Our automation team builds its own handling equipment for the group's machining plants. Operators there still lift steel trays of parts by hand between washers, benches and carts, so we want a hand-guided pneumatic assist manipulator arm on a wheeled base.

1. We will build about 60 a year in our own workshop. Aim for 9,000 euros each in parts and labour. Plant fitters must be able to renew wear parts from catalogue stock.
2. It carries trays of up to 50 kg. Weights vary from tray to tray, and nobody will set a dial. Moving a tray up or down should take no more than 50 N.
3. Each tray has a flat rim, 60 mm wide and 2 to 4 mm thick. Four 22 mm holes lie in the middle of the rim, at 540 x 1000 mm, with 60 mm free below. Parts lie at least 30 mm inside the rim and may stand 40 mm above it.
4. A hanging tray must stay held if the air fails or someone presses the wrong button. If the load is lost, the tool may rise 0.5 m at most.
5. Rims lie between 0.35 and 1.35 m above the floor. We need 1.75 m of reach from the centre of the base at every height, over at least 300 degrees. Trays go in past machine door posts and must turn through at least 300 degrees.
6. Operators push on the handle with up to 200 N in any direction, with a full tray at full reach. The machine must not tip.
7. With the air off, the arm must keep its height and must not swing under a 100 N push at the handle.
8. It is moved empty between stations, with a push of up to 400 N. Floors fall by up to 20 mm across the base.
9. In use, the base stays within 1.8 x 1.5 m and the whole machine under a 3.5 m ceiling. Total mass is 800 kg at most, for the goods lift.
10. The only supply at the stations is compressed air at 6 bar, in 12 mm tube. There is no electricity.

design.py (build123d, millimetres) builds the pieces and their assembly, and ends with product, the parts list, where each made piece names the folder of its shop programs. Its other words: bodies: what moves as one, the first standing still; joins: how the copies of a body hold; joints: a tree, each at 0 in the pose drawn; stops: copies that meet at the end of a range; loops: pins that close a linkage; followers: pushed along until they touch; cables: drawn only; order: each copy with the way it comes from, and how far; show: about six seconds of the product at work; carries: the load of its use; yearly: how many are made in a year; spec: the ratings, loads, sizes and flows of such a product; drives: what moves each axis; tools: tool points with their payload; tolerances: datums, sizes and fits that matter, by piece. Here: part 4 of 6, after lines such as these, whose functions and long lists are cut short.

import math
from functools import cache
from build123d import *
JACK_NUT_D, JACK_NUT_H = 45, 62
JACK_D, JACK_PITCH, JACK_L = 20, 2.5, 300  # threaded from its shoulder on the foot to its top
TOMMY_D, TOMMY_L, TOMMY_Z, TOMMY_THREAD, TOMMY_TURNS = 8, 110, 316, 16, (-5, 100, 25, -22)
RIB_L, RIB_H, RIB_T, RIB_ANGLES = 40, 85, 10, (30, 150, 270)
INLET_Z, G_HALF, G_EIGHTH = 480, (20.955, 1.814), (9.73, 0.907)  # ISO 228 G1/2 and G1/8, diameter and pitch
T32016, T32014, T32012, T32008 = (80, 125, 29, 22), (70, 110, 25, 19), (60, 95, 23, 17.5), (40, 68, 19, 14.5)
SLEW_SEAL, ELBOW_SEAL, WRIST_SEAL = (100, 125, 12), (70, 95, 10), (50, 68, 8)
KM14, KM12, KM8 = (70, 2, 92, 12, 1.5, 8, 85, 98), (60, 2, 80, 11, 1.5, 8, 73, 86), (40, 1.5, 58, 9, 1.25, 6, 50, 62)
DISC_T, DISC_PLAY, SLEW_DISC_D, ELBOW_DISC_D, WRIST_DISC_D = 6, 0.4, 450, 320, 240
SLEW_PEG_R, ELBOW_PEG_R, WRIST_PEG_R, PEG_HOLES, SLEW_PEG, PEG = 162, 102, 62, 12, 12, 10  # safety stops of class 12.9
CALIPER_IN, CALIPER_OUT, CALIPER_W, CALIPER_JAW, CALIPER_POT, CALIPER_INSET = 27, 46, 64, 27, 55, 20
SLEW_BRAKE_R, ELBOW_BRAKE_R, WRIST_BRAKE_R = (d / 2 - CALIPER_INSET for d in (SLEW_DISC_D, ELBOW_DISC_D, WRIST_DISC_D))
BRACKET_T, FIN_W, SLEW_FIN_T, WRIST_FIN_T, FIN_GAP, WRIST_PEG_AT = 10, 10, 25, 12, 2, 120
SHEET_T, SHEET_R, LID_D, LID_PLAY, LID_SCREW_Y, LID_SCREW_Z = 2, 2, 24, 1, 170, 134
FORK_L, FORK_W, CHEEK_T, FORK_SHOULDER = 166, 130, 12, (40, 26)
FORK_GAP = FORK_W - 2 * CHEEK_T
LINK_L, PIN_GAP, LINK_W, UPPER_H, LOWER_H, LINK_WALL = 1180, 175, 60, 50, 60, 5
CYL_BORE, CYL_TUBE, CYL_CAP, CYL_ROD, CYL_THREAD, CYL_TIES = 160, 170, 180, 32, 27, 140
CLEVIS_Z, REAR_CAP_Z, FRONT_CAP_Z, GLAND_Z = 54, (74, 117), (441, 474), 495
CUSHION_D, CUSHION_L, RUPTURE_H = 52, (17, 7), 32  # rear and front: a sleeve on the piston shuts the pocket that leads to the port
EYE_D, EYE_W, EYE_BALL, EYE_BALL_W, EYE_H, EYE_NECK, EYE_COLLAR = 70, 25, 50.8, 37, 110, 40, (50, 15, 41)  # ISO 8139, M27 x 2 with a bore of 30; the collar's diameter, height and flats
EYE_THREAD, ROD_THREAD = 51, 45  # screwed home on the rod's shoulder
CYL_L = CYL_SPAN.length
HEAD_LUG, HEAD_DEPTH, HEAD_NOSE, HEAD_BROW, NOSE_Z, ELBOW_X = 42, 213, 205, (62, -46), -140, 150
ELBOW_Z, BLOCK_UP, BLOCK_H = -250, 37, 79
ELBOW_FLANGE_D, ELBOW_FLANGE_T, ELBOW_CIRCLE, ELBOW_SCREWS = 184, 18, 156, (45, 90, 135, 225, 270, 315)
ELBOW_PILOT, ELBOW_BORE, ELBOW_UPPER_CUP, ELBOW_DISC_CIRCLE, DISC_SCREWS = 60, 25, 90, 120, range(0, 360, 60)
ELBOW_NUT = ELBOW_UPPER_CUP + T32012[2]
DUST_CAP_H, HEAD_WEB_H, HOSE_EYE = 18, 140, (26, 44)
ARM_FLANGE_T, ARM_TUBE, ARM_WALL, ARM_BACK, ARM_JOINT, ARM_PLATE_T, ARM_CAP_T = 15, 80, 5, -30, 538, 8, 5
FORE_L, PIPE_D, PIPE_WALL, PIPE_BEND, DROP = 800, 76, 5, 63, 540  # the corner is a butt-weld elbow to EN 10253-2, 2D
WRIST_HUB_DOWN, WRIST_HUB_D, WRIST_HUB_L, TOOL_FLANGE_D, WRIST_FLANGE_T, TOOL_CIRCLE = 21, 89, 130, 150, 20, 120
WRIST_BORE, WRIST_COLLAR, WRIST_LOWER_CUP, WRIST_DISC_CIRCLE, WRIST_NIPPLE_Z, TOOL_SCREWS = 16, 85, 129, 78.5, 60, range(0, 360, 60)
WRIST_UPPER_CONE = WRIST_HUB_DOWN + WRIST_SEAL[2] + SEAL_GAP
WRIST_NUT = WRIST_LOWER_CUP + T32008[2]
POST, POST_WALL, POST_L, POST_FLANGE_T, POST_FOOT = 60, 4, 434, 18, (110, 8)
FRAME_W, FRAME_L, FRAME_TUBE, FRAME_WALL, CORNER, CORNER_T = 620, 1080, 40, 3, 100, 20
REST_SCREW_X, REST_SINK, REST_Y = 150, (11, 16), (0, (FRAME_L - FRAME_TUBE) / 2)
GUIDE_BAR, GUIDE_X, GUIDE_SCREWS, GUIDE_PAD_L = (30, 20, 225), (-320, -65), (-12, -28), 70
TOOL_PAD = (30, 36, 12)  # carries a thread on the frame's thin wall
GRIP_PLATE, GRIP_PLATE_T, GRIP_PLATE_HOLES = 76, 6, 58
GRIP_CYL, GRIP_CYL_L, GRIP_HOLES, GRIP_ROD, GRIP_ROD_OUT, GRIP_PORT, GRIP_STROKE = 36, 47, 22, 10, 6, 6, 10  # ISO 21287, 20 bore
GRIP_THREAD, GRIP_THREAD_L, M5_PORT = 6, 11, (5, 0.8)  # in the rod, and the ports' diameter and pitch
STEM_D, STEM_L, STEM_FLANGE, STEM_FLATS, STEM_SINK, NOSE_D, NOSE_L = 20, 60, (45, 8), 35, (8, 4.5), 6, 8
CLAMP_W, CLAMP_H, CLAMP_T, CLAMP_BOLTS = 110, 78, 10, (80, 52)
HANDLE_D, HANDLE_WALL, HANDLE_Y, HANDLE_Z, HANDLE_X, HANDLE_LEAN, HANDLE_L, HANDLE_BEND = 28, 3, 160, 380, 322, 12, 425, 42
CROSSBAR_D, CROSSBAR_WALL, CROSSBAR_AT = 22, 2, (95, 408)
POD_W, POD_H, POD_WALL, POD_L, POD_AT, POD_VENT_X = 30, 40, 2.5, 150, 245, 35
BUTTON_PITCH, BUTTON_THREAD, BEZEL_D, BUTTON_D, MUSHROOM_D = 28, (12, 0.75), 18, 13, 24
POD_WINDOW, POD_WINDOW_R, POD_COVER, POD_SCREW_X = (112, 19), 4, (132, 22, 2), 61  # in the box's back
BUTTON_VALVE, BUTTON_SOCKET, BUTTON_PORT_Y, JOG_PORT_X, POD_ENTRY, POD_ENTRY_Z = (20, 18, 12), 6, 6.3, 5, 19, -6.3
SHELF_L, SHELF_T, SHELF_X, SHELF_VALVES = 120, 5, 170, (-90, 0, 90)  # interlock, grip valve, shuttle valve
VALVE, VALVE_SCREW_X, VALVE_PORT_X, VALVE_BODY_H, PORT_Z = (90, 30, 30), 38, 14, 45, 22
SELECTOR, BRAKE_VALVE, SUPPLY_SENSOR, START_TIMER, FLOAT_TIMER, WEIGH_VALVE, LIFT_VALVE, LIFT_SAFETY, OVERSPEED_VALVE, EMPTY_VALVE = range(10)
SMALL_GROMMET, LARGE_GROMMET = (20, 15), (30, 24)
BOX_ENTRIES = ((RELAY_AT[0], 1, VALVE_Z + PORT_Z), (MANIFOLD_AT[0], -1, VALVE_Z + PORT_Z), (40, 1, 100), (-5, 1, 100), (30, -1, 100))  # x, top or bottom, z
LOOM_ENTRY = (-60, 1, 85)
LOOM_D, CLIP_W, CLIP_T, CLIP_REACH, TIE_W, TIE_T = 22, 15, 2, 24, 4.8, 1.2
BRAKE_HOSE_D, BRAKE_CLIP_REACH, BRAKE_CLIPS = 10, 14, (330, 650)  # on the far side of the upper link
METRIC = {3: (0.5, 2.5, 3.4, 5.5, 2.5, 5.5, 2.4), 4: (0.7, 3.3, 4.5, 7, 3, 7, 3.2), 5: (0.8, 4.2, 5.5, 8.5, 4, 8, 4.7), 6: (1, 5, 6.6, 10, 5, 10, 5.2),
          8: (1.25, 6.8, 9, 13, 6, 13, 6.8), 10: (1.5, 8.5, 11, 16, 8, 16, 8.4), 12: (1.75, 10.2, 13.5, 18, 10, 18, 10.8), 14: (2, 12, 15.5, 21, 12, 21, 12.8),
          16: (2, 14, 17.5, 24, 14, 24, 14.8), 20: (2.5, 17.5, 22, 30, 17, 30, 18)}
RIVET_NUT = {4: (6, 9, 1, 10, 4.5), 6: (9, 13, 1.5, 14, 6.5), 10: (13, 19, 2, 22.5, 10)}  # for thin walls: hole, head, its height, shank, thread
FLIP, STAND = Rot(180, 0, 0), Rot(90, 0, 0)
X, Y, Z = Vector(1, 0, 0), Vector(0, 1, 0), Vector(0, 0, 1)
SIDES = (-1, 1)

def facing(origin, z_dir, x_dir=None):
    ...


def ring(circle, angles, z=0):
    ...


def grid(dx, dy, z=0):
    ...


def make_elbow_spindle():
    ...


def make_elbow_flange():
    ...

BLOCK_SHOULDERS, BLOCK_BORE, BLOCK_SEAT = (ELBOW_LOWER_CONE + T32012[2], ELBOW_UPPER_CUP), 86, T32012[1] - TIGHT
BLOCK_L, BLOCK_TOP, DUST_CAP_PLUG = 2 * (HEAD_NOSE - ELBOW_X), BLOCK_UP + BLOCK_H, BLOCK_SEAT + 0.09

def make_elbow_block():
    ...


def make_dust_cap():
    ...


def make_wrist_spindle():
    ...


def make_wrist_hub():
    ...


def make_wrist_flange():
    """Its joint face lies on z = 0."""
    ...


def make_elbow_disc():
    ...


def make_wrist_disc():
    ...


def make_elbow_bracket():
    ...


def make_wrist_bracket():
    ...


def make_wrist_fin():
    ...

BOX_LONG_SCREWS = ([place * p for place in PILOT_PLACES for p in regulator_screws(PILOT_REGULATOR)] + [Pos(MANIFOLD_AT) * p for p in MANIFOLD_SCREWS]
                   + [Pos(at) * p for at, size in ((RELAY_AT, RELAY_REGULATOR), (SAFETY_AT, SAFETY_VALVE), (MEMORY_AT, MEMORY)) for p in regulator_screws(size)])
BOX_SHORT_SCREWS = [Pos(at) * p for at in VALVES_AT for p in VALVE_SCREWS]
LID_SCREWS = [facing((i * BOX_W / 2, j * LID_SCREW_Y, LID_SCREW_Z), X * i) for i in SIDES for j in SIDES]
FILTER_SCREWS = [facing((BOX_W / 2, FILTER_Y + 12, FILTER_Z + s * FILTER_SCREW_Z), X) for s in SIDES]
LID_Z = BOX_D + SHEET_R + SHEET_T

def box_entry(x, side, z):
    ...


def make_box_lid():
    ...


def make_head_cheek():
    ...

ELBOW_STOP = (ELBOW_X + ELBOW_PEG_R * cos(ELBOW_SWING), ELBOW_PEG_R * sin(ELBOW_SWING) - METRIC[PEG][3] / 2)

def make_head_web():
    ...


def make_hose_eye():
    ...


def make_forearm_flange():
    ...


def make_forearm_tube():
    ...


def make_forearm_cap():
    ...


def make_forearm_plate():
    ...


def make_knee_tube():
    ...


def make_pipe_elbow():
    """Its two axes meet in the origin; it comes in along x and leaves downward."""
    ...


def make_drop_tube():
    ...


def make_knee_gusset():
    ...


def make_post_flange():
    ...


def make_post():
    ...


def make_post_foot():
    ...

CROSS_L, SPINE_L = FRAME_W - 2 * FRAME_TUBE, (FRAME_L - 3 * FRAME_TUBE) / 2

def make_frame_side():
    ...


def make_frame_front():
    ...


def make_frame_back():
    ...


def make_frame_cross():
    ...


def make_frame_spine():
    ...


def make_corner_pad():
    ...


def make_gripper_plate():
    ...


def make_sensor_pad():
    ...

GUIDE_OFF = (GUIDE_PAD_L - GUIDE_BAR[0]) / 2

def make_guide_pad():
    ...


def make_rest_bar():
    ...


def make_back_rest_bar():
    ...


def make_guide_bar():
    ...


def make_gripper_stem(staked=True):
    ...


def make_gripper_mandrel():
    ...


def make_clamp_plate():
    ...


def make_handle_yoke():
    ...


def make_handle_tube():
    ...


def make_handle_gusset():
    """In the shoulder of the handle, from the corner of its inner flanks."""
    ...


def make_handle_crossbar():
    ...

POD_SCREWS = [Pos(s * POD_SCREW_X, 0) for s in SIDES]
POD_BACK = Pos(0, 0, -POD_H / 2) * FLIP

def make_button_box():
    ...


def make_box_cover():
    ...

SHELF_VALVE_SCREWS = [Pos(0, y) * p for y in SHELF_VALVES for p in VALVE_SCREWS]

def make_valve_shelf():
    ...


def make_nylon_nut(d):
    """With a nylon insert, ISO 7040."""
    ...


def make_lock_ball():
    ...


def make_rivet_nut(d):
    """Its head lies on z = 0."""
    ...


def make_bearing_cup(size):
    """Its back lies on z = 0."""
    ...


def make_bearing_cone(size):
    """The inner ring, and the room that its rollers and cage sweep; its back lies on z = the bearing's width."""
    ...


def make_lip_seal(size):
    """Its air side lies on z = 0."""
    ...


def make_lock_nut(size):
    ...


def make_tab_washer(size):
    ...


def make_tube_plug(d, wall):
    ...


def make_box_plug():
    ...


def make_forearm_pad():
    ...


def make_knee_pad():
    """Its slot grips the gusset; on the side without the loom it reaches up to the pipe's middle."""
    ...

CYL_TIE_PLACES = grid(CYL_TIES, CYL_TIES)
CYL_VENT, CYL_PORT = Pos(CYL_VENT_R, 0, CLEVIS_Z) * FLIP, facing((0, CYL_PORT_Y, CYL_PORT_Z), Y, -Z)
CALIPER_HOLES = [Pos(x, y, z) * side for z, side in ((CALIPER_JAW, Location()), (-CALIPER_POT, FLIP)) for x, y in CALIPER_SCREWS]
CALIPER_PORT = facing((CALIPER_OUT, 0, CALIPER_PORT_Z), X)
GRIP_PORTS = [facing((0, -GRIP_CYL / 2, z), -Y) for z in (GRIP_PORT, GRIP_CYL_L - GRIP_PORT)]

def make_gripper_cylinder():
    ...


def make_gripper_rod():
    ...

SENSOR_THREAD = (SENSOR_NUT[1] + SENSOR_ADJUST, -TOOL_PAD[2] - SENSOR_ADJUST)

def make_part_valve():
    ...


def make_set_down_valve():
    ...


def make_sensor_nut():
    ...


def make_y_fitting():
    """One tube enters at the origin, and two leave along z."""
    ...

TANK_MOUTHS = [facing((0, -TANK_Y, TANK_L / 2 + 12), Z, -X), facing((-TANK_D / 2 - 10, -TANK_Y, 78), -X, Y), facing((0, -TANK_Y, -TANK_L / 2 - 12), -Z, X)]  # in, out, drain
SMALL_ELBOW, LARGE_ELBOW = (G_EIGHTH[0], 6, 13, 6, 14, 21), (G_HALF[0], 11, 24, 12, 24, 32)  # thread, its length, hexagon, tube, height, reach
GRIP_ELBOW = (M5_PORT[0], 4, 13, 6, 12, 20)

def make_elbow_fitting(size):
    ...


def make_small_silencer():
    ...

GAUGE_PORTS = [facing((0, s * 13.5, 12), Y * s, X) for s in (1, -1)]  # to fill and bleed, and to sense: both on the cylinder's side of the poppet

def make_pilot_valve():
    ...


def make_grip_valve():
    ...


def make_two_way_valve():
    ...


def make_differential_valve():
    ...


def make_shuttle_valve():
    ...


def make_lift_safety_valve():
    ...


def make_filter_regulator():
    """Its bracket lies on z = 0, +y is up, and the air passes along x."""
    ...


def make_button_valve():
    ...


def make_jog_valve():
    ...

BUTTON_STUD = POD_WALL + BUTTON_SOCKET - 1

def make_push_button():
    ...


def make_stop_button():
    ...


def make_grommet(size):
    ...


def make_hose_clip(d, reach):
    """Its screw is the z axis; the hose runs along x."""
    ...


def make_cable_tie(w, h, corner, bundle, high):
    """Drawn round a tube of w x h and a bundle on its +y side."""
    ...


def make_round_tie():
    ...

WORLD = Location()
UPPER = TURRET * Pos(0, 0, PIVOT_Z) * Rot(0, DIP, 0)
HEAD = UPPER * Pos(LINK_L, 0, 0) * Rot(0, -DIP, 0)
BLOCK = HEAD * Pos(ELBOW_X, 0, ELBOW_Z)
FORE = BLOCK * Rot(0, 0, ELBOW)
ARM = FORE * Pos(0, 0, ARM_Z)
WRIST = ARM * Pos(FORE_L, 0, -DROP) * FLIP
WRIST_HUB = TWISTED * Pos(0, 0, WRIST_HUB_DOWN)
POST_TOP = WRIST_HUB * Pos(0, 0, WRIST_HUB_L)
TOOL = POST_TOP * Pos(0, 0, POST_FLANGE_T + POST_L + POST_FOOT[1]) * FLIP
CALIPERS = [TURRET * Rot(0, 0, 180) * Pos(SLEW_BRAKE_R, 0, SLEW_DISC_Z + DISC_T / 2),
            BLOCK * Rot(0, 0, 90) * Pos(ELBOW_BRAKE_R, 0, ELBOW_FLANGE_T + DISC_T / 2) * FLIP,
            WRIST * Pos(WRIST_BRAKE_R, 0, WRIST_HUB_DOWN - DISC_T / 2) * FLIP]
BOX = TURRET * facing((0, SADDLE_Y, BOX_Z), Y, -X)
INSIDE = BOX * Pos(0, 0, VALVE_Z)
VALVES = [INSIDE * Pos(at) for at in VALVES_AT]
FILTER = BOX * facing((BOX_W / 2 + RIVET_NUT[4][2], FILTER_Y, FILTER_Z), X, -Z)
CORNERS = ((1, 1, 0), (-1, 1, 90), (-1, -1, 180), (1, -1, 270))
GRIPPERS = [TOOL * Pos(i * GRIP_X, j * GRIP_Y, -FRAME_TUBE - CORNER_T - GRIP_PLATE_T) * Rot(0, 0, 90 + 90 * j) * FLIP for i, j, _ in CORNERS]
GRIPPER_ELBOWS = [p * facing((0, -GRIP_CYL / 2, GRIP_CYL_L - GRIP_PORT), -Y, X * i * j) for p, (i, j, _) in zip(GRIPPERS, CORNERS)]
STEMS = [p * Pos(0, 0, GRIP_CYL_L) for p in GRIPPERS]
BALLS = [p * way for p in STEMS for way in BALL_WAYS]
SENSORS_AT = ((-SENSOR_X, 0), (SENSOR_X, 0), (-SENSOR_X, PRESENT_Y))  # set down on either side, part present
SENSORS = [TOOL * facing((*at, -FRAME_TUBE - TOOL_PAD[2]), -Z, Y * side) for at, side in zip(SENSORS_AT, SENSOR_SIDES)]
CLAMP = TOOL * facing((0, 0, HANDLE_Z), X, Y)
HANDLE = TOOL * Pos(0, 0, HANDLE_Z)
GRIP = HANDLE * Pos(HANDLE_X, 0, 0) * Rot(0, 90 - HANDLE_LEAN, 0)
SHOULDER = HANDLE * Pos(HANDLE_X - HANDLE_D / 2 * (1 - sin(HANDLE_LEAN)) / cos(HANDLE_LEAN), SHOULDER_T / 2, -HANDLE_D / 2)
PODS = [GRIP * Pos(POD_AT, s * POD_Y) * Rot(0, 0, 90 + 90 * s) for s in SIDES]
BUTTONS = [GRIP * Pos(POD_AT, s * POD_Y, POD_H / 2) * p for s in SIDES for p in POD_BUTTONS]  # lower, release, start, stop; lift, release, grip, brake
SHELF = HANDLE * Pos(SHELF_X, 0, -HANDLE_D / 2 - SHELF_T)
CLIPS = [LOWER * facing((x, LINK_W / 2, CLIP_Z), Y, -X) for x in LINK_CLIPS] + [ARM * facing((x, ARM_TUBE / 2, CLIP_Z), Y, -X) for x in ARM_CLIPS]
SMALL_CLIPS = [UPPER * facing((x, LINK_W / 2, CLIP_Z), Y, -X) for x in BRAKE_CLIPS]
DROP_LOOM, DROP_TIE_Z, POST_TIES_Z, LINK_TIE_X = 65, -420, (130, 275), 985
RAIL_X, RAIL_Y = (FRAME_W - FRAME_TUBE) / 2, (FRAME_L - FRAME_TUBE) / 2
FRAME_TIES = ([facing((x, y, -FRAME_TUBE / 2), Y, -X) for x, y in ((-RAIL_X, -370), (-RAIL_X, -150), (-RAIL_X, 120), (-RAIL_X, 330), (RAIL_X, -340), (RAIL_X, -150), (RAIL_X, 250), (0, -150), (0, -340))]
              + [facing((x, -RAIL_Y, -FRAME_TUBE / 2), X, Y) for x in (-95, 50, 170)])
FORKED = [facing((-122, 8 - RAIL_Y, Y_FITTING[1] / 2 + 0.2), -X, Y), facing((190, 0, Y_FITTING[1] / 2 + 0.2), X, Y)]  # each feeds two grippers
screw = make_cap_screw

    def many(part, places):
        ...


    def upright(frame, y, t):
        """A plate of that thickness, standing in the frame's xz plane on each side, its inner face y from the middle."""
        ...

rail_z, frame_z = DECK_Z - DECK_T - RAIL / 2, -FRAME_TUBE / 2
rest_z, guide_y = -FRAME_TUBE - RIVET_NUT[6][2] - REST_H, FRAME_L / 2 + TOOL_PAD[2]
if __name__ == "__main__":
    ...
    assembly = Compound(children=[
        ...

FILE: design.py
        *many(make_pilot_valve(), [VALVES[START_TIMER], VALVES[FLOAT_TIMER]]),  # Timer valve
        VALVES[WEIGH_VALVE] * make_two_way_valve(),  # Weigh valve-1
        VALVES[LIFT_VALVE] * make_two_way_valve(),  # Lift valve-1
        VALVES[LIFT_SAFETY] * make_lift_safety_valve(),  # Lift safety valve-1
        VALVES[OVERSPEED_VALVE] * make_differential_valve(),  # Overspeed valve-1
        VALVES[EMPTY_VALVE] * make_differential_valve(),  # Empty valve-1
        SHELF * Pos(0, SHELF_VALVES[2], SHELF_T) * make_shuttle_valve(),  # Shuttle valve-1
        SHELF * Pos(0, SHELF_VALVES[1], SHELF_T) * make_grip_valve(),  # Grip valve-1
        *many(screw(4, 50), [INSIDE * p * Pos(0, 0, VALVE_BODY_H) for p in BOX_LONG_SCREWS]),  # Regulator screw

        *many(screw(4, 35), [INSIDE * p * Pos(0, 0, VALVE[2]) for p in BOX_SHORT_SCREWS] + [SHELF * p * Pos(0, 0, SHELF_T + VALVE[2]) for p in SHELF_VALVE_SCREWS]),  # Valve screw
        *many(make_grommet(SMALL_GROMMET), [BOX * box_entry(*entry) for entry in BOX_ENTRIES]),  # Small grommet
        BOX * box_entry(*LOOM_ENTRY) * make_grommet(LARGE_GROMMET),  # Large grommet-1
        FILTER * make_filter_regulator(),  # Filter regulator-1
        *many(screw(4, 16), [BOX * p * Pos(0, 0, RIVET_NUT[4][2] + 4) for p in FILTER_SCREWS]),  # Filter screw
        BOX * Pos(0, 0, LID_Z) * FLIP * make_box_lid(),  # Box lid-1
        *many(screw(4, 16), [BOX * p * Pos(0, 0, SHEET_T + LID_PLAY) for p in LID_SCREWS]),  # Lid screw
        *many(make_head_cheek(), upright(HEAD, FORK_GAP / 2, CHEEK_T)),  # Head cheek
        HEAD * facing((ELBOW_STOP[0] - CHEEK_T / 2, 0, -HEAD_DEPTH), X, Y) * make_head_web(),  # Head web-1
        BLOCK * make_elbow_block(),  # Elbow block-1
        HEAD * facing((HEAD_NOSE, FORK_W / 2 - HOSE_EYE[0] / 2 - 4, NOSE_Z - 25), X, Y) * make_hose_eye(),  # Hose eye-1
        CALIPERS[1] * FLIP * Pos(0, 0, CALIPER_POT) * make_elbow_bracket(),  # Elbow bracket-1
        BLOCK * Pos(0, 0, BLOCK_UP) * make_lip_seal(ELBOW_SEAL),  # Elbow seal-1
        *many(make_bearing_cup(T32012), [BLOCK * Pos(0, 0, z) * side for z, side in zip(BLOCK_SHOULDERS, (FLIP, WORLD))]),  # Elbow bearing cup
        *many(make_bearing_cone(T32012), [BLOCK * Pos(0, 0, z) * side for z, side in zip(BLOCK_SHOULDERS, (FLIP, WORLD))]),  # Elbow bearing cone
        FORE * make_elbow_spindle(),  # Elbow spindle-1
        FORE * make_elbow_flange(),  # Elbow flange-1
        FORE * Pos(0, 0, ELBOW_FLANGE_T) * make_elbow_disc(),  # Elbow disc-1
        *many(screw(6, 16), [FORE * p for p in ring(ELBOW_DISC_CIRCLE, DISC_SCREWS, ELBOW_FLANGE_T + DISC_T)]),  # Elbow disc screw
        FORE * Pos(0, 0, ELBOW_NUT) * make_tab_washer(KM12),  # Elbow tab washer-1
        FORE * Pos(0, 0, ELBOW_NUT + KM12[4]) * make_lock_nut(KM12),  # Elbow lock nut-1
        BLOCK * Pos(0, 0, BLOCK_TOP) * make_dust_cap(),  # Dust cap-1
        FORE * FLIP * make_forearm_flange(),  # Forearm flange-1
        ARM * make_forearm_tube(),  # Forearm tube-1
        ARM * facing((ARM_BACK, 0, 0), -X - Z, X - Z) * make_forearm_cap(),  # Forearm cap-1
        ARM * facing((ARM_JOINT, 0, 0), X, Y) * make_forearm_plate(),  # Forearm plate-1
        ARM * make_knee_tube(),  # Knee tube-1
        ARM * Pos(FORE_L, 0, 0) * make_pipe_elbow(),  # Pipe elbow-1
        ARM * Pos(FORE_L, 0, -DROP) * make_drop_tube(),  # Drop tube-1
        ARM * Pos(0, RIB_T / 2, 0) * STAND * make_knee_gusset(),  # Knee gusset-1
        ARM * make_forearm_pad(),  # Forearm pad-1
        ARM * make_knee_pad(),  # Knee pad-1
        *many(screw(10, 30), [FORE * p * FLIP for p in ring(ELBOW_CIRCLE, ELBOW_SCREWS, -ARM_FLANGE_T)]),  # Forearm screw
        WRIST * make_wrist_spindle(),  # Wrist spindle-1
        CALIPERS[2] * Pos(0, 0, CALIPER_JAW) * make_wrist_bracket(),  # Wrist bracket-1
        CALIPERS[2] * facing((WRIST_PEG_R - WRIST_BRAKE_R - WRIST_FIN_T / 2, 0, CALIPER_JAW), X, Y) * make_wrist_fin(),  # Wrist fin-1
        WRIST_HUB * make_wrist_hub(),  # Wrist hub-1
        POST_TOP * FLIP * make_wrist_flange(),  # Wrist flange-1
        WRIST_HUB * make_lip_seal(WRIST_SEAL),  # Wrist seal-1
        *many(make_bearing_cup(T32008), [WRIST * Pos(0, 0, WRIST_UPPER_CONE + T32008[2]) * FLIP, WRIST * Pos(0, 0, WRIST_LOWER_CUP)]),  # Wrist bearing cup
        *many(make_bearing_cone(T32008), [WRIST * Pos(0, 0, WRIST_UPPER_CONE + T32008[2]) * FLIP, WRIST * Pos(0, 0, WRIST_LOWER_CUP)]),  # Wrist bearing cone
        WRIST_HUB * FLIP * make_wrist_disc(),  # Wrist disc-1
        *many(screw(5, 12), [WRIST_HUB * FLIP * p for p in ring(WRIST_DISC_CIRCLE, DISC_SCREWS, DISC_T)]),  # Wrist disc screw
        WRIST * Pos(0, 0, WRIST_NUT) * make_tab_washer(KM8),  # Wrist tab washer-1
        WRIST * Pos(0, 0, WRIST_NUT + KM8[4]) * make_lock_nut(KM8),  # Wrist lock nut-1
        POST_TOP * make_post_flange(),  # Post flange-1
        *many(screw(10, 55), [POST_TOP * p for p in ring(TOOL_CIRCLE, TOOL_SCREWS, POST_FLANGE_T)]),  # Tool screw
        *many(make_nylon_nut(10), [POST_TOP * p * FLIP for p in ring(TOOL_CIRCLE, TOOL_SCREWS, -WRIST_FLANGE_T)]),  # Tool nut
        TOOL * Pos(0, 0, POST_FOOT[1] + POST_L / 2) * Rot(0, 90, 0) * make_post(),  # Post-1
        TOOL * make_post_foot(),  # Post foot-1
        *many(make_frame_side(), [TOOL * Rot(0, 0, a) * Pos(0, RAIL_X, frame_z) for a in (90, 270)]),  # Frame side
        TOOL * Rot(0, 0, 180) * Pos(0, RAIL_Y, frame_z) * make_frame_front(),  # Frame front-1
        TOOL * Pos(0, RAIL_Y, frame_z) * make_frame_back(),  # Frame back-1
        TOOL * Pos(0, 0, frame_z) * make_frame_cross(),  # Frame cross-1
        *many(make_frame_spine(), [TOOL * Rot(0, 0, a) * Pos((FRAME_TUBE + SPINE_L) / 2, 0, frame_z) for a in (90, 270)]),  # Frame spine
        *many(make_corner_pad(), [TOOL * Pos(i * (FRAME_W - CORNER) / 2, j * (FRAME_L - CORNER) / 2, -FRAME_TUBE - CORNER_T) * Rot(0, 0, a) for i, j, a in CORNERS]),  # Corner pad
        *many(make_sensor_pad(), [TOOL * Pos(*at, -FRAME_TUBE - TOOL_PAD[2]) for at in SENSORS_AT]),  # Sensor pad
        *many(make_guide_pad(), [TOOL * facing((x + GUIDE_OFF, FRAME_L / 2, frame_z), Y, -X) for x in GUIDE_X]),  # Guide pad
        *many(make_rivet_nut(6), [TOOL * Pos(s * REST_SCREW_X, y, -FRAME_TUBE) * FLIP for y in REST_Y for s in SIDES]),  # Frame rivet nut
        TOOL * Pos(0, REST_Y[0], rest_z) * make_rest_bar(),  # Rest bar-1
        TOOL * Pos(0, REST_Y[1], rest_z) * make_back_rest_bar(),  # Back rest bar-1
        *many(screw(6, 35), [TOOL * Pos(s * REST_SCREW_X, y, rest_z + REST_SINK[1]) * FLIP for y in REST_Y for s in SIDES]),  # Rest bar screw
        *many(make_guide_bar(), [TOOL * Pos(x, guide_y + GUIDE_BAR[1] / 2, -FRAME_TUBE) for x in GUIDE_X]),  # Guide bar
        *many(screw(6, 30), [TOOL * facing((x, guide_y + GUIDE_BAR[1], z), Y) for x in GUIDE_X for z in GUIDE_SCREWS]),  # Guide bar screw
        *many(make_gripper_plate(), [p * FLIP for p in GRIPPERS]),  # Gripper plate
        *many(screw(6, 16), [g * p for g in GRIPPERS for p in grid(GRIP_PLATE_HOLES, GRIP_PLATE_HOLES)]),  # Gripper plate screw
        *many(make_gripper_cylinder(), GRIPPERS),  # Gripper cylinder
        *many(make_gripper_rod(), GRIPPERS),  # Gripper rod
        *many(make_elbow_fitting(GRIP_ELBOW), GRIPPER_ELBOWS),  # Gripper fitting
        *many(make_small_silencer(), [p * facing((0, -GRIP_CYL / 2, GRIP_PORT), -Y, X) for p in GRIPPERS]),  # Gripper silencer
        *many(make_gripper_stem(), STEMS),  # Gripper stem
        *many(screw(4, 55), [g * p for g in STEMS for p in grid(GRIP_HOLES, GRIP_HOLES, STEM_FLANGE[1] - STEM_SINK[1])]),  # Gripper screw
        *many(make_lock_ball(), BALLS),  # Lock ball
        *many(make_gripper_mandrel(), [p * Pos(0, 0, GRIP_CYL_L + GRIP_ROD_OUT) for p in GRIPPERS]),  # Gripper mandrel
        *many(make_set_down_valve(), SENSORS[:2]),  # Set-down valve
        SENSORS[2] * make_part_valve(),  # Part-present valve-1
        *many(make_sensor_nut(), SENSORS),  # Sensor nut
        *many(make_y_fitting(), [TOOL * p for p in FORKED]),  # Y fitting
        CLAMP * Pos(0, 0, -POST / 2 - CLAMP_T) * make_clamp_plate(),  # Clamp plate-1
        CLAMP * Pos(0, 0, POST / 2) * make_handle_yoke(),  # Handle yoke-1
        *many(screw(8, 80), [CLAMP * p * FLIP for p in grid(*CLAMP_BOLTS, -POST / 2 - CLAMP_T)]),  # Clamp screw
        HANDLE * make_handle_tube(),  # Handle tube-1
        *many(make_handle_gusset(), [SHOULDER * Pos(0, s * HANDLE_Y) * STAND for s in SIDES]),  # Handle gusset
        *many(make_handle_crossbar(), [GRIP * facing((x, 0, 0), X, Y) for x in CROSSBAR_AT]),  # Handle crossbar
        *many(make_tube_plug(HANDLE_D, HANDLE_WALL), [GRIP * facing((HANDLE_L, s * HANDLE_Y, 0), X, Y) for s in SIDES]),  # Handle plug
        *many(make_button_box(), PODS),  # Button box
        *many(make_jog_valve(), [BUTTONS[k] * Pos(0, 0, -POD_WALL) for k in (0, 4)]),  # Jog valve
        *many(make_button_valve(), [BUTTONS[k] * Pos(0, 0, -POD_WALL) for k in (1, 2, 5, 6, 7)]),  # Button valve
        BUTTONS[3] * Pos(0, 0, -POD_WALL) * make_button_valve(),  # Stop valve-1
        *many(make_push_button(), [BUTTONS[k] for k in (0, 1, 2, 4, 5, 6)]),  # Push button
        BUTTONS[7] * make_push_button(),  # Latching button-1
        BUTTONS[3] * make_stop_button(),  # Stop button-1
        *many(make_box_cover(), [pod * POD_BACK for pod in PODS]),  # Box cover
        *many(screw(3, 5), [pod * POD_BACK * p * Pos(0, 0, POD_COVER[2]) for pod in PODS for p in POD_SCREWS]),  # Cover screw
        *many(make_box_plug(), [pod * facing((s * POD_L / 2, 0, 0), X * s, Y * s) for pod in PODS for s in SIDES]),  # Box plug
        SHELF * make_valve_shelf(),  # Valve shelf-1
        *many(make_hose_clip(LOOM_D, CLIP_REACH), CLIPS),  # Hose clip
        *many(make_hose_clip(BRAKE_HOSE_D, BRAKE_CLIP_REACH), SMALL_CLIPS),  # Small hose clip
        *many(screw(5, 8), [p * Pos(0, 0, CLIP_T) for p in CLIPS + SMALL_CLIPS]),  # Clip screw
        UPPER * facing((LINK_TIE_X, 0, 0), X, -Z) * make_cable_tie(UPPER_H, LINK_W, 9, 10, 11),  # Link tie-1
        ARM * Pos(FORE_L, 0, DROP_TIE_Z) * Rot(0, 0, DROP_LOOM) * make_round_tie(),  # Drop tube tie-1
        *many(make_cable_tie(POST, POST, 7, LOOM_D, LOOM_D + 2), [TOOL * Pos(0, 0, z) * Rot(0, 0, -90) for z in POST_TIES_Z]),  # Post tie
        *many(make_cable_tie(FRAME_TUBE, FRAME_TUBE, 5, 20, 7.5), [TOOL * p for p in FRAME_TIES]),  # Frame tie
    ])


# ---------------------------------------------------------------- the product
def spot(frame, *point):
    return [round(v, 3) for v in (frame * Pos(*point or (0, 0, 0))).position]


def way(frame, direction=Z):
    return [round(v, 6) for v in (frame * Pos(direction)).position - frame.position]


def one(*names):
    return [f"{name}-1" for name in names]


def some(name, *numbers):
    return [f"{name}-{k}" for k in numbers]


def every(name, count):
    return some(name, *range(1, count + 1))


def pair(name, k):
    return some(name, 2 * k - 1, 2 * k)


def made(material, finish, *names):
    return {name: {"folder": name.lower().replace(" ", "_"), "material": material, "finish": finish} for name in names}


def bought(what, material, finish, grams, **more):
    return {"bought": what, "material": material, "finish": finish, "grams": grams, **more}


def standard(what, *names, finish="blackened steel"):
    return {name: {"bought": what, "finish": finish} for name in names}


def stud(d, pitch, start, end):
    return {"male": True, "d": d, "pitch": pitch, "from": [0, 0, start], "to": [0, 0, end]}


def sockets(d, pitch, depth, *places):
    return [{"male": False, "d": d, "pitch": pitch, "from": spot(p), "to": spot(p, 0, 0, -depth)} for p in places]


YELLOW, GREY, BLACK, ZINC, BRIGHT, PALE = "#e0a21c paint", "#c4c6c2 paint", "blackened steel", "zinc steel", "steel", "#d9d9d4 paint"
S235, S355, C45, ALLOY, FREE_CUTTING, ALUMINIUM = "mild steel S235", "structural steel S355", "steel C45", "alloy steel 42CrMo4", "free-cutting steel 11SMnPb30", "aluminium 6061-T6"
BEARING_STEEL, NBR = "bearing steel 100Cr6", "rubber NBR"
CYLINDER = "low-friction tie-rod air cylinder, 160 bore x 350 stroke, rod 32, short build to order, ports G1/2, air cushions at both ends, 10 bar, with rear clevis"
CALIPER = "spring-applied brake caliper for a disc of 6, spring cylinder of 56 bore with a wedge of 3:1 to both pads, clamps 2400 N, freed by air from 4.5 bar"
GRIP_UNIT = "single-acting compact air cylinder ISO 21287, 20 bore x 10 stroke, rod out by a spring of 10 to 14 N, pulls 120 N at 6 bar"
SWIVEL_CASTOR, FIXED_CASTOR = "heavy braked swivel castor 100 x 40, polyurethane on iron, 400 kg", "heavy fixed castor 100 x 40, polyurethane on iron, 400 kg"
ROD_END = "cylinder rod eye ISO 8139, M27 x 2, bore 30, 88 kN"


def taper_bearing(name, code, size, grams):
    what = f"taper roller bearing {code}, {size[0]} x {size[1]} x {size[2]}"
    return {f"{name} cup": bought(what, BEARING_STEEL, BRIGHT, round(0.3 * grams)), f"{name} cone": bought(what, BEARING_STEEL, BRIGHT, round(0.7 * grams))}


def rivet_nut(d, sheet, grams):
    shank, thread = RIVET_NUT[d][3:]
    return bought(f"blind rivet nut M{d}, flat head, sheet {sheet}, steel", "cold-heading steel C10C", ZINC, grams, threads=sockets(d, METRIC[d][0], thread, Pos(0, 0, thread - shank)))


def swivel_parts(name, seal, seal_grams, number, nut, nut_grams, washer_grams):
    return {f"{name} seal": bought("radial shaft seal DIN 3760 A {} x {} x {}".format(*seal), NBR, "black rubber", seal_grams),
            f"{name} lock nut": bought(f"lock nut KM{number}, M{nut[0]} x {nut[1]}", C45, BLACK, nut_grams, threads=sockets(*nut[:2], nut[3], Pos(0, 0, nut[3]))),
            f"{name} tab washer": bought(f"tab washer MB{number}, {nut[0]} x {nut[7]} x {nut[4]}", "steel DC01", BRIGHT, washer_grams)}


# Medium thread lock goes on every screw in a tapped hole of the arm, tool and castors, on the mandrels and on the rod end.
PIECES = {
    **made(S235, YELLOW, "Deck", "Side rail", "End rail", "Cross beam", "Castor pad", "Push upright", "Push bar", "Ballast", "Column foot", "Column gusset",
           "Flange rib", "Tongue stay", "Saddle", "Counterweight", "Hose eye", "Elbow bracket", "Forearm cap", "Knee tube", "Drop tube", "Knee gusset", "Wrist bracket",
           "Sensor pad", "Guide pad", "Valve shelf", "Post", "Post foot", "Frame side", "Frame front", "Frame back", "Frame cross", "Frame spine", "Corner pad", "Handle tube", "Handle crossbar",
           "Handle gusset", "Button box"),
    **made(S355, YELLOW, "Leg sleeve", "Slew fin", "Wrist fin", "Outrigger", "Jack nut", "Column", "Column flange", "Neck flange", "Neck", "Neck cap", "Turret plate", "Barrel", "Barrel flange", "Cylinder lug",
           "Fork flange", "Fork cheek", "Fork roof", "Fork web", "Upper link", "Lower link", "Link boss", "Tail plate", "Root plate", "Head cheek", "Head web",
           "Elbow block", "Forearm flange", "Forearm tube", "Forearm plate", "Handle yoke", "Clamp plate"),
    **made(S355, BLACK, "Slew disc", "Elbow disc", "Caliper spacer"),
    **made(S355, ZINC, "Wrist disc", "Gripper plate", "Jack screw", "Tommy bar", "Jack foot"),
    **made(S355, YELLOW, "Wrist hub", "Wrist flange", "Post flange", "Dust cap"),
    **made(S355, BLACK, "Slew spindle", "Slew flange", "Slew hub", "Hub flange", "Elbow spindle", "Elbow flange"),
    **made(C45, YELLOW, "Wrist spindle"),
    **made(ALLOY, BRIGHT, "Link pin", "Rod pin"),
    **made(FREE_CUTTING, ZINC, "Pin cap", "Pivot cap", "Eye cap", "Distance sleeve"),
    **made(C45, ZINC, "Gripper stem"),
    **made(C45, BLACK, "Gripper mandrel"),
    **made("steel DC01", YELLOW, "Box cover"),
    **made("steel DC01", GREY, "Control box", "Box lid"),
    **made(ALUMINIUM, "#bdb56a paint", "Rest bar", "Back rest bar", "Guide bar"),
    **made(ALUMINIUM, "aluminium", "Valve plate"),
    **standard("ISO4762 M3x5", "Cover screw"),
    **standard("ISO4762 M4x16", "Filter screw", "Lid screw"),
    **standard("ISO4762 M4x35", "Valve screw"),
    **standard("ISO4762 M4x50", "Regulator screw"),
    **standard("ISO4762 M4x55", "Gripper screw"),
    **standard("ISO4762 M5x8", "Clip screw"),
    **standard("ISO4762 M5x12", "Wrist disc screw"),
    **standard("ISO4762 M6x16", "Box screw", "Reservoir screw", "Elbow disc screw", "Gripper plate screw"),
    **standard("ISO4762 M6x30", "Guide bar screw"),
    **standard("ISO4762 M6x35", "Rest bar screw"),
    **standard("ISO4762 M8x16", "Castor screw"),
    **standard("ISO4762 M8x20", "Caliper screw"),
    **standard("ISO4762 M8x60", "Long caliper screw"),
    **standard("ISO4762 M8x80", "Clamp screw"),
    **standard("ISO4762 M10x20", "Stop peg"),
    **standard("ISO4762 M10x30", "Forearm screw"),
    **standard("ISO4762 M10x55", "Tool screw", "Ballast screw"),
    **standard("ISO4017 M10x30", "Outrigger screw"),
    **standard("ISO4762 M12x25", "Slew peg"),
    **standard("ISO4762 M12x35", "Spindle screw"),
    **standard("ISO4762 M12x40", "Turret screw"),
    **standard("ISO4762 M12x60", "Fork screw"),
    **standard("ISO4762 M14x60", "Neck screw"),
    **standard("ISO4762 M16x50", "Column screw"),
    **standard("ISO10642 M6x16", "Pin screw", finish=ZINC),
    **standard("ISO4017 M20x110", "Weight bolt", finish=ZINC),
    **standard("ISO7040 M10", "Tool nut", "Peg nut"),
    **standard("ISO7040 M12", "Slew peg nut"),
    **standard("ISO7040 M20", "Weight nut", finish=ZINC),
    **standard("ISO4032 M10", "Outrigger lock nut"),
    **standard("ISO4032 M12", "Fork nut"),
    **standard("ISO4032 M14", "Neck nut"),
    **standard("ISO4032 M16", "Column nut"),
    **standard("ISO4035 M12x1", "Sensor nut"),
    **standard("ISO2338 8x30", "Fork dowel", finish=BRIGHT),
    **standard("BALL 8", "Lock ball", finish=BRIGHT),
    "Box rivet nut": rivet_nut(4, "0.5-3", 1.4),
    "Frame rivet nut": rivet_nut(6, "0.5-3", 4.3),
    "Ballast rivet nut": rivet_nut(10, "3.5-6", 11),
    "Foot circlip": bought("shaft circlip DIN 471 12 x 1, groove 11.5 x 1.1", "spring steel", BLACK, 0.5, flexible=True),
    "Swivel castor plate": bought(SWIVEL_CASTOR, S235, ZINC, 430),
    "Swivel castor fork": bought(SWIVEL_CASTOR, S235, ZINC, 620),
    "Swivel castor wheel": bought(SWIVEL_CASTOR, "cast iron", "#7a1f1a plastic", 900),
    "Fixed castor bracket": bought(FIXED_CASTOR, S235, ZINC, 720),
    "Fixed castor wheel": bought(FIXED_CASTOR, "cast iron", "#7a1f1a plastic", 900),
    "Pipe elbow": bought("butt-weld elbow 90 deg EN 10253-2, 2D, 76.1 x 5, radius 63", S235, YELLOW, 860),
    "Tommy knob": bought("handle sleeve 14 x 40, M8", "bakelite", "black plastic", 7, threads=sockets(TOMMY_D, 1.25, TOMMY_THREAD - 2, FLIP)),
    "Bar plug": bought("soft plug for tube 32 x 2.5", "TPE", "black plastic", 6),
    "Handle plug": bought("soft plug for tube 28 x 3", "TPE", "black plastic", 5),
    "Box plug": bought("soft plug for tube 40 x 30 x 2.5, with entry", "TPE", "black plastic", 5),
    "Forearm pad": bought("self-adhesive cellular rubber profile, 20 thick, for square tube 80, cut to 310", "rubber EPDM", "black rubber", 200),
    "Knee pad": bought("self-adhesive cellular rubber block, 83 x 99 x 176, cut to drawing with a slot for plate 10", "rubber EPDM", "black rubber", 106),
    **taper_bearing("Slew lower bearing", 32016, T32016, 1270),
    **taper_bearing("Slew upper bearing", 32014, T32014, 840),
    **taper_bearing("Elbow bearing", 32012, T32012, 590),
    **taper_bearing("Wrist bearing", 32008, T32008, 270),
    **swivel_parts("Slew", SLEW_SEAL, 75, 14, KM14, 240, 32),
    **swivel_parts("Elbow", ELBOW_SEAL, 48, 12, KM12, 170, 26),
    **swivel_parts("Wrist", WRIST_SEAL, 22, 8, KM8, 85, 12),
    "Link bearing outer": bought("double-row ball bearing 4206-2RS, 30 x 62 x 20, C0 20.8 kN", BEARING_STEEL, BRIGHT, 180),
    "Link bearing inner": bought("double-row ball bearing 4206-2RS, 30 x 62 x 20, C0 20.8 kN", BEARING_STEEL, BRIGHT, 80),
    "Circlip": bought("circlip DIN 472 62 x 2", "spring steel", BLACK, 11, flexible=True),
    "Lug bush": bought("wrapped composite bush 30 x 34 x 15", "steel DC01", BRIGHT, 22),
    "Grease nipple": bought("grease nipple DIN 71412 A M6", FREE_CUTTING, ZINC, 3, threads=[stud(6, 1, 0, -5.5)]),
    "Cylinder barrel": bought(CYLINDER, "aluminium 6063-T6", "aluminium", 2670),
    "Cylinder rear cap": bought(CYLINDER, "aluminium A380", "black paint", 3600,
                                threads=sockets(*G_HALF, 14, CYL_VENT) + sockets(16, 2, 20, *[p * Pos(0, 0, CLEVIS_Z + 20) for p in CYL_TIE_PLACES])),
    "Cylinder front cap": bought(CYLINDER, "aluminium A380", "black paint", 1950, threads=sockets(*G_HALF, 14, CYL_PORT)),
    "Cylinder tie rod": bought(CYLINDER, C45, ZINC, 730, threads=[stud(16, 2, CLEVIS_Z, CLEVIS_Z + 24)]),
    "Cylinder rod bush": bought(CYLINDER, "sintered bronze", "bronze", 30),
    "Cylinder rod seal": bought(CYLINDER, NBR, "black rubber", 4),
    "Cylinder rod": bought(CYLINDER, C45, "chrome", 2850, threads=[stud(CYL_THREAD, 2, CYL_L - EYE_H, CYL_L - EYE_H + ROD_THREAD)]),
    "Cylinder piston": bought(CYLINDER, ALUMINIUM, "aluminium", 1500),
    "Piston seal": bought(CYLINDER, NBR, "black rubber", 16),
    "Piston guide ring": bought(CYLINDER, "PTFE", "grey plastic", 26),
    "Piston static seal": bought(CYLINDER, NBR, "black rubber", 1),
    "Rod eye": bought(ROD_END, C45, ZINC, 852, threads=sockets(CYL_THREAD, 2, EYE_THREAD, Pos(0, 0, -EYE_H) * FLIP)),
    "Rod eye ball": bought(ROD_END, BEARING_STEEL, BRIGHT, 278),
    "Brake caliper": bought(CALIPER, ALUMINIUM, PALE, 720, threads=sockets(8, 1.25, 14, *CALIPER_HOLES) + sockets(*G_EIGHTH, 8, CALIPER_PORT)),
    "Brake piston": bought(CALIPER, ALUMINIUM, "aluminium", 72),
    "Small fitting": bought("push-in elbow G1/8 for tube 6", "PBT-GF30", "#2458b8 plastic", 14, threads=[stud(*G_EIGHTH, 0, -SMALL_ELBOW[1])]),
    "Gripper fitting": bought("push-in elbow M5 for tube 6", "PBT-GF30", "black plastic", 7, threads=[stud(*M5_PORT, 0, -GRIP_ELBOW[1])]),
    "Large fitting": bought("push-in elbow G1/2 for tube 12", "PBT-GF30", "black plastic", 62, threads=[stud(*G_HALF, 0, -LARGE_ELBOW[1])]),
    "Check valve": bought("push-in elbow with check valve G1/2 for tube 12", "PBT-GF30", "black plastic", 70, threads=[stud(*G_HALF, 0, -LARGE_ELBOW[1])]),
    "Blocking valve": bought("pilot-operated 2/2 blocking valve G1/2 for tube 12, shut both ways without its pilot, 10 bar", "brass CW617N", "black plastic", 130, threads=[stud(*G_HALF, 0, -LARGE_ELBOW[1])]),
    "Rupture valve": bought("hose-rupture valve G1/2 with two gauge ports G1/8, shuts at an outflow of 800 l/min, 10 bar", "brass CW617N", "chrome", 150,
                            threads=[stud(*G_HALF, 0, -12)] + sockets(*G_HALF, 12, Pos(0, 0, RUPTURE_H)) + sockets(*G_EIGHTH, 7, *GAUGE_PORTS)),
    **{name: bought("push-in elbow with a fixed orifice of 2, G1/8 for tube 6", "PBT-GF30", "black plastic", 16, threads=[stud(*G_EIGHTH, 0, -SMALL_ELBOW[1])])
       for name in ("Bleed fitting", "Sense fitting")},
    "Y fitting": bought("push-in Y fitting for tube 6", "PBT-GF30", "#2458b8 plastic", 8),
    "Silencer": bought("sintered silencer G1/2", "sintered bronze", "bronze", 45, threads=[stud(*G_HALF, 0, -10)]),
    "Gripper silencer": bought("flat silencer M5", "sintered bronze", "bronze", 2, threads=[stud(*M5_PORT, 0, -4)]),
    "Inlet valve": bought("venting bulkhead ball valve G1/2, tube 12 at both ends, 10 bar", "brass CW617N", "chrome", 110, threads=[stud(*G_HALF, 0, -10.5)]),
    "Drain valve": bought("mini ball valve G1/2 for tube 12, 10 bar", "brass CW617N", "chrome", 110, threads=[stud(*G_HALF, 0, -10.5)]),
    "Reservoir": bought("air reservoir 2 litres, 16 bar, with feet", S235, YELLOW, 2700, threads=sockets(*G_HALF, 14, *TANK_MOUTHS)),
    "Pilot regulator": bought("precision pressure regulator, 0.1 to 8 bar, tube 6", "aluminium A380", "light grey paint", 300),
    "Relay regulator": bought("air-piloted precision regulator with a closed dome and a large exhaust, 0.1 to 8 bar, 4000 l/min, tube 12", "aluminium A380", "light grey paint", 710),
    "Manifold": bought("distributor block, tube 12 through, 4 x tube 6", ALUMINIUM, "aluminium", 310),
    "Safety valve": bought("in-line safety valve, adjustable from 1 to 4 bar, set on test to 2.6 bar and sealed, 1000 l/min, tube 12", ALUMINIUM, "aluminium", 260),
    "Lift safety valve": bought("in-line safety valve, adjustable from 1 to 4 bar, set on test to 2.6 bar and sealed, 400 l/min, tube 6", ALUMINIUM, "aluminium", 170),
    "Memory volume": bought("air volume 0.1 litre with an inlet orifice of 1, 16 bar, tube 6", ALUMINIUM, "aluminium", 270),

    "Pilot valve": bought("air-piloted 3/2 poppet valve, spring return, pressure on any port, pilot 1.5 to 8 bar, tube 6 and 4", "aluminium A380", "black paint", 160),
    "Supply sensor": bought("pressure sequence valve 3/2, set to 5 bar, tube 6 and 4", "aluminium A380", "black paint", 170),
    "Timer valve": bought("3/2 valve with on-delay, normally shut, set to 2 s, pilot 1.5 to 8 bar, tube 6 and 4", "aluminium A380", "black paint", 170),
    **{name: bought(f"air-piloted 2/2 poppet valve, normally {state}, tight both ways, pilot 1.5 to 8 bar, tube 6 and 4", "aluminium A380", "black paint", 160)
       for name, state in (("Weigh valve", "open"), ("Lift valve", "shut"))},
    **{name: bought("differential-pressure valve 3/2, normally open, adjustable from 0.05 to 1 bar, 8 bar, tube 4", "aluminium A380", "black paint", 170)
       for name in ("Overspeed valve", "Empty valve")},
    "Shuttle valve": bought("shuttle valve, 1 to 8 bar, tube 4", "aluminium A380", "black paint", 150),
    "Grip valve": bought("5/2 valve with two air pilots and a detent, 1.5 to 8 bar, tube 6", "aluminium A380", "black paint", 170),
    "Filter regulator": bought("filter regulator 5 um with gauge and bracket, 10 bar, tube 12", "aluminium A380", "dark grey paint", 480),
    "Hose bush": bought("push-in bush for hole 50, bore 17", "rubber EPDM", "black rubber", 18),
    "Column plug": bought("push-in plug for hole 50", "rubber EPDM", "black rubber", 19),
    "Small grommet": bought("grommet for hole 20, bore 15", "rubber EPDM", "black rubber", 2),
    "Large grommet": bought("grommet for hole 30, bore 24", "rubber EPDM", "black rubber", 3),
    "Gripper cylinder": bought(GRIP_UNIT, "aluminium 6063-T6", "aluminium", 135, threads=sockets(*M5_PORT, 5.5, *GRIP_PORTS)),
    "Gripper rod": bought(GRIP_UNIT, "stainless steel 303", BRIGHT, 22, threads=sockets(GRIP_THREAD, 1, GRIP_THREAD_L, Pos(0, 0, GRIP_CYL_L + GRIP_ROD_OUT))),
    "Part-present valve": bought("plunger valve 3/2, normally shut, long plunger, M12 x 1, switches at 2 of 45 mm, tube 6", "brass CW617N", BLACK, 84, threads=[stud(12, 1, *SENSOR_THREAD)]),
    "Set-down valve": bought("plunger valve 3/2, normally shut, M12 x 1, switches at 2 of 20 mm, tube 6", "brass CW617N", BLACK, 78, threads=[stud(12, 1, *SENSOR_THREAD)]),
    "Button valve": bought("miniature 3/2 button valve, normally shut, rear ports for tube 4", "PA6-GF30", "black plastic", 8, threads=sockets(*BUTTON_THREAD, BUTTON_SOCKET, WORLD)),
    "Jog valve": bought("miniature double 3/2 button valve, one way normally shut and one open, rear ports for tube 4", "PA6-GF30", "black plastic", 10, threads=sockets(*BUTTON_THREAD, BUTTON_SOCKET, WORLD)),
    "Stop valve": bought("miniature 3/2 button valve, normally open, rear ports for tube 4", "PA6-GF30", "black plastic", 8, threads=sockets(*BUTTON_THREAD, BUTTON_SOCKET, WORLD)),
    "Stop button": bought("latching mushroom head 24, M12 x 0.75", "PA6-GF30", "#c0281e plastic", 7, threads=[stud(*BUTTON_THREAD, 0, -BUTTON_STUD)]),
    "Push button": bought("push button head M12 x 0.75", "PA6-GF30", "grey plastic", 4, threads=[stud(*BUTTON_THREAD, 0, -BUTTON_STUD)]),
    "Latching button": bought("latching button head M12 x 0.75", "PA6-GF30", "grey plastic", 4, threads=[stud(*BUTTON_THREAD, 0, -BUTTON_STUD)]),
    "Hose clip": bought("P-clip 22", "PA6", "black plastic", 4),
    "Small hose clip": bought("P-clip 10", "PA6", "black plastic", 2),
    **{name: bought("cable tie 4.8", "PA6", "white plastic", 2, flexible=True) for name in ("Link tie", "Drop tube tie", "Post tie", "Frame tie")},
}
PIECES["Gripper stem"]["set"] = True
PIECES["Jack screw"]["threads"] = [stud(JACK_D, JACK_PITCH, 0, JACK_L)]
PIECES["Jack nut"]["threads"] = sockets(JACK_D, JACK_PITCH, JACK_NUT_H, Pos(0, 0, JACK_NUT_H))

FOUR = (1, 2, 3, 4)
CYLINDER_CASE = one("Cylinder barrel", "Cylinder rear cap", "Cylinder front cap", "Cylinder rod bush", "Cylinder rod seal") + every("Cylinder tie rod", 4)
CYLINDER_RAM = one("Cylinder rod", "Cylinder piston", "Piston guide ring", "Piston static seal") + every("Piston seal", 2)
PIN_CAP_NAMES = every("Pivot cap", 8) + every("Pin cap", 2) + every("Eye cap", 2)
BOX_VALVE_NAMES = (one("Relay regulator", "Manifold", "Safety valve", "Memory volume", "Supply sensor", "Weigh valve", "Lift valve", "Lift safety valve", "Overspeed valve", "Empty valve")
                   + every("Pilot regulator", 2) + every("Pilot valve", 2) + every("Timer valve", 2))
BOX_SCREW_NAMES = every("Regulator screw", len(BOX_LONG_SCREWS)) + every("Valve screw", len(BOX_SHORT_SCREWS))
SHELF_SCREW_NAMES = every("Valve screw", len(BOX_SHORT_SCREWS + SHELF_VALVE_SCREWS))[len(BOX_SHORT_SCREWS):]
PEG_NAMES = [("Slew peg-1", "Slew peg nut-1"), ("Stop peg-1", "Peg nut-1"), ("Stop peg-2", "Peg nut-2")]


def pin_ends(k):
    return PIN_CAP_NAMES[2 * k - 2:2 * k] + pair("Pin screw", k)


def pivot_core(k):
    """What is clamped between the cheeks at that pivot."""
    return [f"Link pin-{k}", f"Distance sleeve-{k}"] + pin_ends(k) + pair("Link bearing inner", k)


def pivot_shell(k):
    return [f"Link boss-{k}"] + pair("Link bearing outer", k) + pair("Circlip", k)


def caliper(k):
    return [f"{name}-{k}" for name in ("Brake caliper", "Small fitting")]


BODIES = {
    "base": one("Deck"),
    **{f"jack {k}": [f"{name}-{k}" for name in ("Jack screw", "Tommy bar", "Foot circlip")] + pair("Tommy knob", k) for k in FOUR},
    **{f"foot {k}": [f"Jack foot-{k}"] for k in FOUR},
    **{f"castor {k}": [f"Swivel castor fork-{k}"] for k in (1, 2)},
    **{f"wheel {k}": [name] for k, name in enumerate(every("Swivel castor wheel", 2) + every("Fixed castor wheel", 2), 1)},
    "turret": one("Slew hub", "Hub flange", "Slew seal", "Slew lower bearing cup", "Slew upper bearing cup", "Grease nipple", "Turret plate", "Barrel", "Barrel flange", "Cylinder lug",
                  "Slew fin", "Caliper spacer", "Fork flange", "Fork roof", "Fork web", "Reservoir", "Check valve", "Large fitting", "Drain valve", "Control box",
                  "Large grommet", "Filter regulator", "Box lid", "Hose bush", "Valve plate", "Fork dowel")
              + every("Lug bush", 2) + every("Box rivet nut", 6) + every("Tongue stay", 2) + every("Saddle", 4) + every("Turret screw", 6) + caliper(1) + every("Long caliper screw", 2) + every("Fork cheek", 2)
              + every("Fork screw", 8) + every("Fork nut", 8) + pivot_core(1) + pivot_core(3) + every("Reservoir screw", 4) + every("Box screw", 4)
              + BOX_VALVE_NAMES + BOX_SCREW_NAMES + every("Small grommet", 5) + every("Filter screw", 2) + every("Lid screw", 4),
    "upper link": one("Upper link", "Weight bolt", "Weight nut", "Rod pin", "Rod eye ball", "Link tie") + every("Tail plate", 2) + every("Counterweight", 3)
                  + pivot_shell(1) + pivot_shell(2) + pin_ends(6) + every("Small hose clip", 2) + some("Clip screw", 6, 7),
    "lower link": one("Lower link") + every("Root plate", 2) + pivot_shell(3) + pivot_shell(4) + every("Hose clip", 3) + every("Clip screw", 3),
    "cylinder": CYLINDER_CASE + one("Rupture valve", "Bleed fitting", "Sense fitting", "Blocking valve", "Silencer") + ["Rod pin-2"] + pin_ends(5),
    "ram": CYLINDER_RAM + one("Rod eye"),
    "head": one("Head web", "Elbow block", "Hose eye", "Elbow bracket", "Elbow seal", "Dust cap") + every("Head cheek", 2) + every("Elbow bearing cup", 2) + ["Grease nipple-2"]
            + pivot_core(2) + pivot_core(4) + caliper(2) + pair("Caliper screw", 1),
    "forearm": one("Elbow spindle", "Elbow flange", "Elbow disc", "Elbow tab washer", "Elbow lock nut", "Forearm flange", "Forearm tube", "Forearm cap", "Forearm plate",
                   "Knee tube", "Pipe elbow", "Drop tube", "Knee gusset", "Wrist spindle", "Wrist bracket", "Wrist fin", "Wrist tab washer", "Wrist lock nut", "Drop tube tie",
                   "Forearm pad", "Knee pad")
               + every("Elbow bearing cone", 2) + every("Elbow disc screw", 6) + one("Stop peg", "Peg nut") + every("Forearm screw", 6) + every("Wrist bearing cone", 2)
               + caliper(3) + pair("Caliper screw", 2) + some("Hose clip", 4, 5) + some("Clip screw", 4, 5),
    "tool": one("Wrist hub", "Wrist flange", "Wrist seal", "Wrist disc", "Post flange", "Post", "Post foot", "Frame front", "Frame back", "Frame cross", "Clamp plate", "Handle yoke", "Handle tube",
                "Valve shelf", "Grip valve", "Rest bar", "Back rest bar")
            + every("Sensor pad", 3) + every("Set-down valve", 2) + every("Sensor nut", 3) + every("Guide pad", 2) + every("Frame rivet nut", 4) + every("Handle crossbar", 2) + every("Handle gusset", 2) + every("Handle plug", 2)
            + every("Wrist bearing cup", 2) + every("Wrist disc screw", 6) + ["Stop peg-2", "Peg nut-2", "Grease nipple-3"] + every("Tool screw", 6) + every("Tool nut", 6)
            + every("Frame side", 2) + every("Frame spine", 2) + every("Corner pad", 4) + every("Gripper plate", 4) + every("Gripper plate screw", 16) + every("Rest bar screw", 4) + every("Guide bar", 2)
            + every("Guide bar screw", 4) + every("Gripper cylinder", 4) + every("Gripper silencer", 4) + every("Gripper stem", 4) + every("Gripper screw", 16)
            + every("Gripper fitting", 4) + one("Part-present valve", "Stop valve", "Stop button", "Latching button") + every("Clamp screw", 4) + every("Button box", 2)
            + every("Box cover", 2) + every("Cover screw", 4) + every("Jog valve", 2) + every("Button valve", 5) + every("Push button", 6) + every("Box plug", 4) + every("Y fitting", 2)
            + ["Pilot valve-3", "Shuttle valve-1"] + SHELF_SCREW_NAMES + every("Post tie", 2) + every("Frame tie", len(FRAME_TIES)),
    **{f"brake piston {k}": [f"Brake piston-{k}"] for k in range(1, 7)},
    **{f"mandrel {k}": [f"Gripper rod-{k}", f"Gripper mandrel-{k}"] for k in FOUR},
    **{f"ball {k}": [f"Lock ball-{k}"] for k in range(1, len(BALLS) + 1)},
}


def joined(how, firsts, seconds):
    return [[a, b, how] for a in firsts for b in seconds]


def each_joined(how, firsts, seconds):
    return [[a, b, how] for a, b in zip(firsts, seconds)]


JOINS = [
    *joined("weld", one("Deck"), every("Side rail", 2) + every("End rail", 2) + every("Cross beam", 2) + every("Leg sleeve", 4) + every("Push upright", 2)),
    *joined("weld", every("Side rail", 2), every("End rail", 2) + every("Cross beam", 2)),
    *each_joined("weld", every("Castor pad", 4), some("Side rail", 2, 1, 2, 1)),
    *each_joined("weld", every("Castor pad", 4), some("End rail", 1, 1, 2, 2)),
    *each_joined("crimp", some("Cross beam", 1, 1, 2, 2), every("Ballast rivet nut", 4)),  # rivet nuts are upset behind the wall
    *joined("weld", one("Push bar"), every("Push upright", 2)),
    *joined("press", one("Push bar"), every("Bar plug", 2)),
    *each_joined("weld", every("Outrigger", 4), every("Jack nut", 4)),
    *each_joined("weld", every("Jack screw", 4), every("Tommy bar", 4)),
    *each_joined("snap", every("Jack screw", 4), every("Foot circlip", 4)),
    *joined("weld", one("Column"), one("Column foot", "Column flange") + every("Column gusset", 4) + every("Flange rib", 3)),
    *joined("weld", one("Column foot"), every("Column gusset", 4)),
    *joined("weld", one("Column flange"), every("Flange rib", 3)),
    *joined("weld", one("Neck"), one("Neck flange", "Neck cap")),
    *joined("weld", one("Neck", "Neck flange"), some("Flange rib", 4, 5, 6)),
    *each_joined("weld", one("Slew spindle", "Slew hub", "Elbow spindle", "Wrist hub"), one("Slew flange", "Hub flange", "Elbow flange", "Wrist flange")),  # on joint faces the seams lie in V grooves and are ground flush
    *joined("press", one("Slew hub"), one("Slew seal", "Slew lower bearing cup", "Slew upper bearing cup")),
    *joined("weld", one("Barrel"), one("Turret plate", "Barrel flange") + every("Tongue stay", 2) + every("Saddle", 4)),
    *joined("weld", one("Turret plate"), one("Cylinder lug", "Slew fin") + every("Tongue stay", 2)),
    *joined("press", one("Cylinder lug"), every("Lug bush", 2)),
    *each_joined("press", one("Column", "Barrel", "Barrel flange"), one("Column plug", "Hose bush", "Fork dowel")),
    *joined("weld", every("Fork cheek", 2), one("Fork flange", "Fork roof", "Fork web")),
    *joined("weld", one("Fork flange"), one("Fork web")),
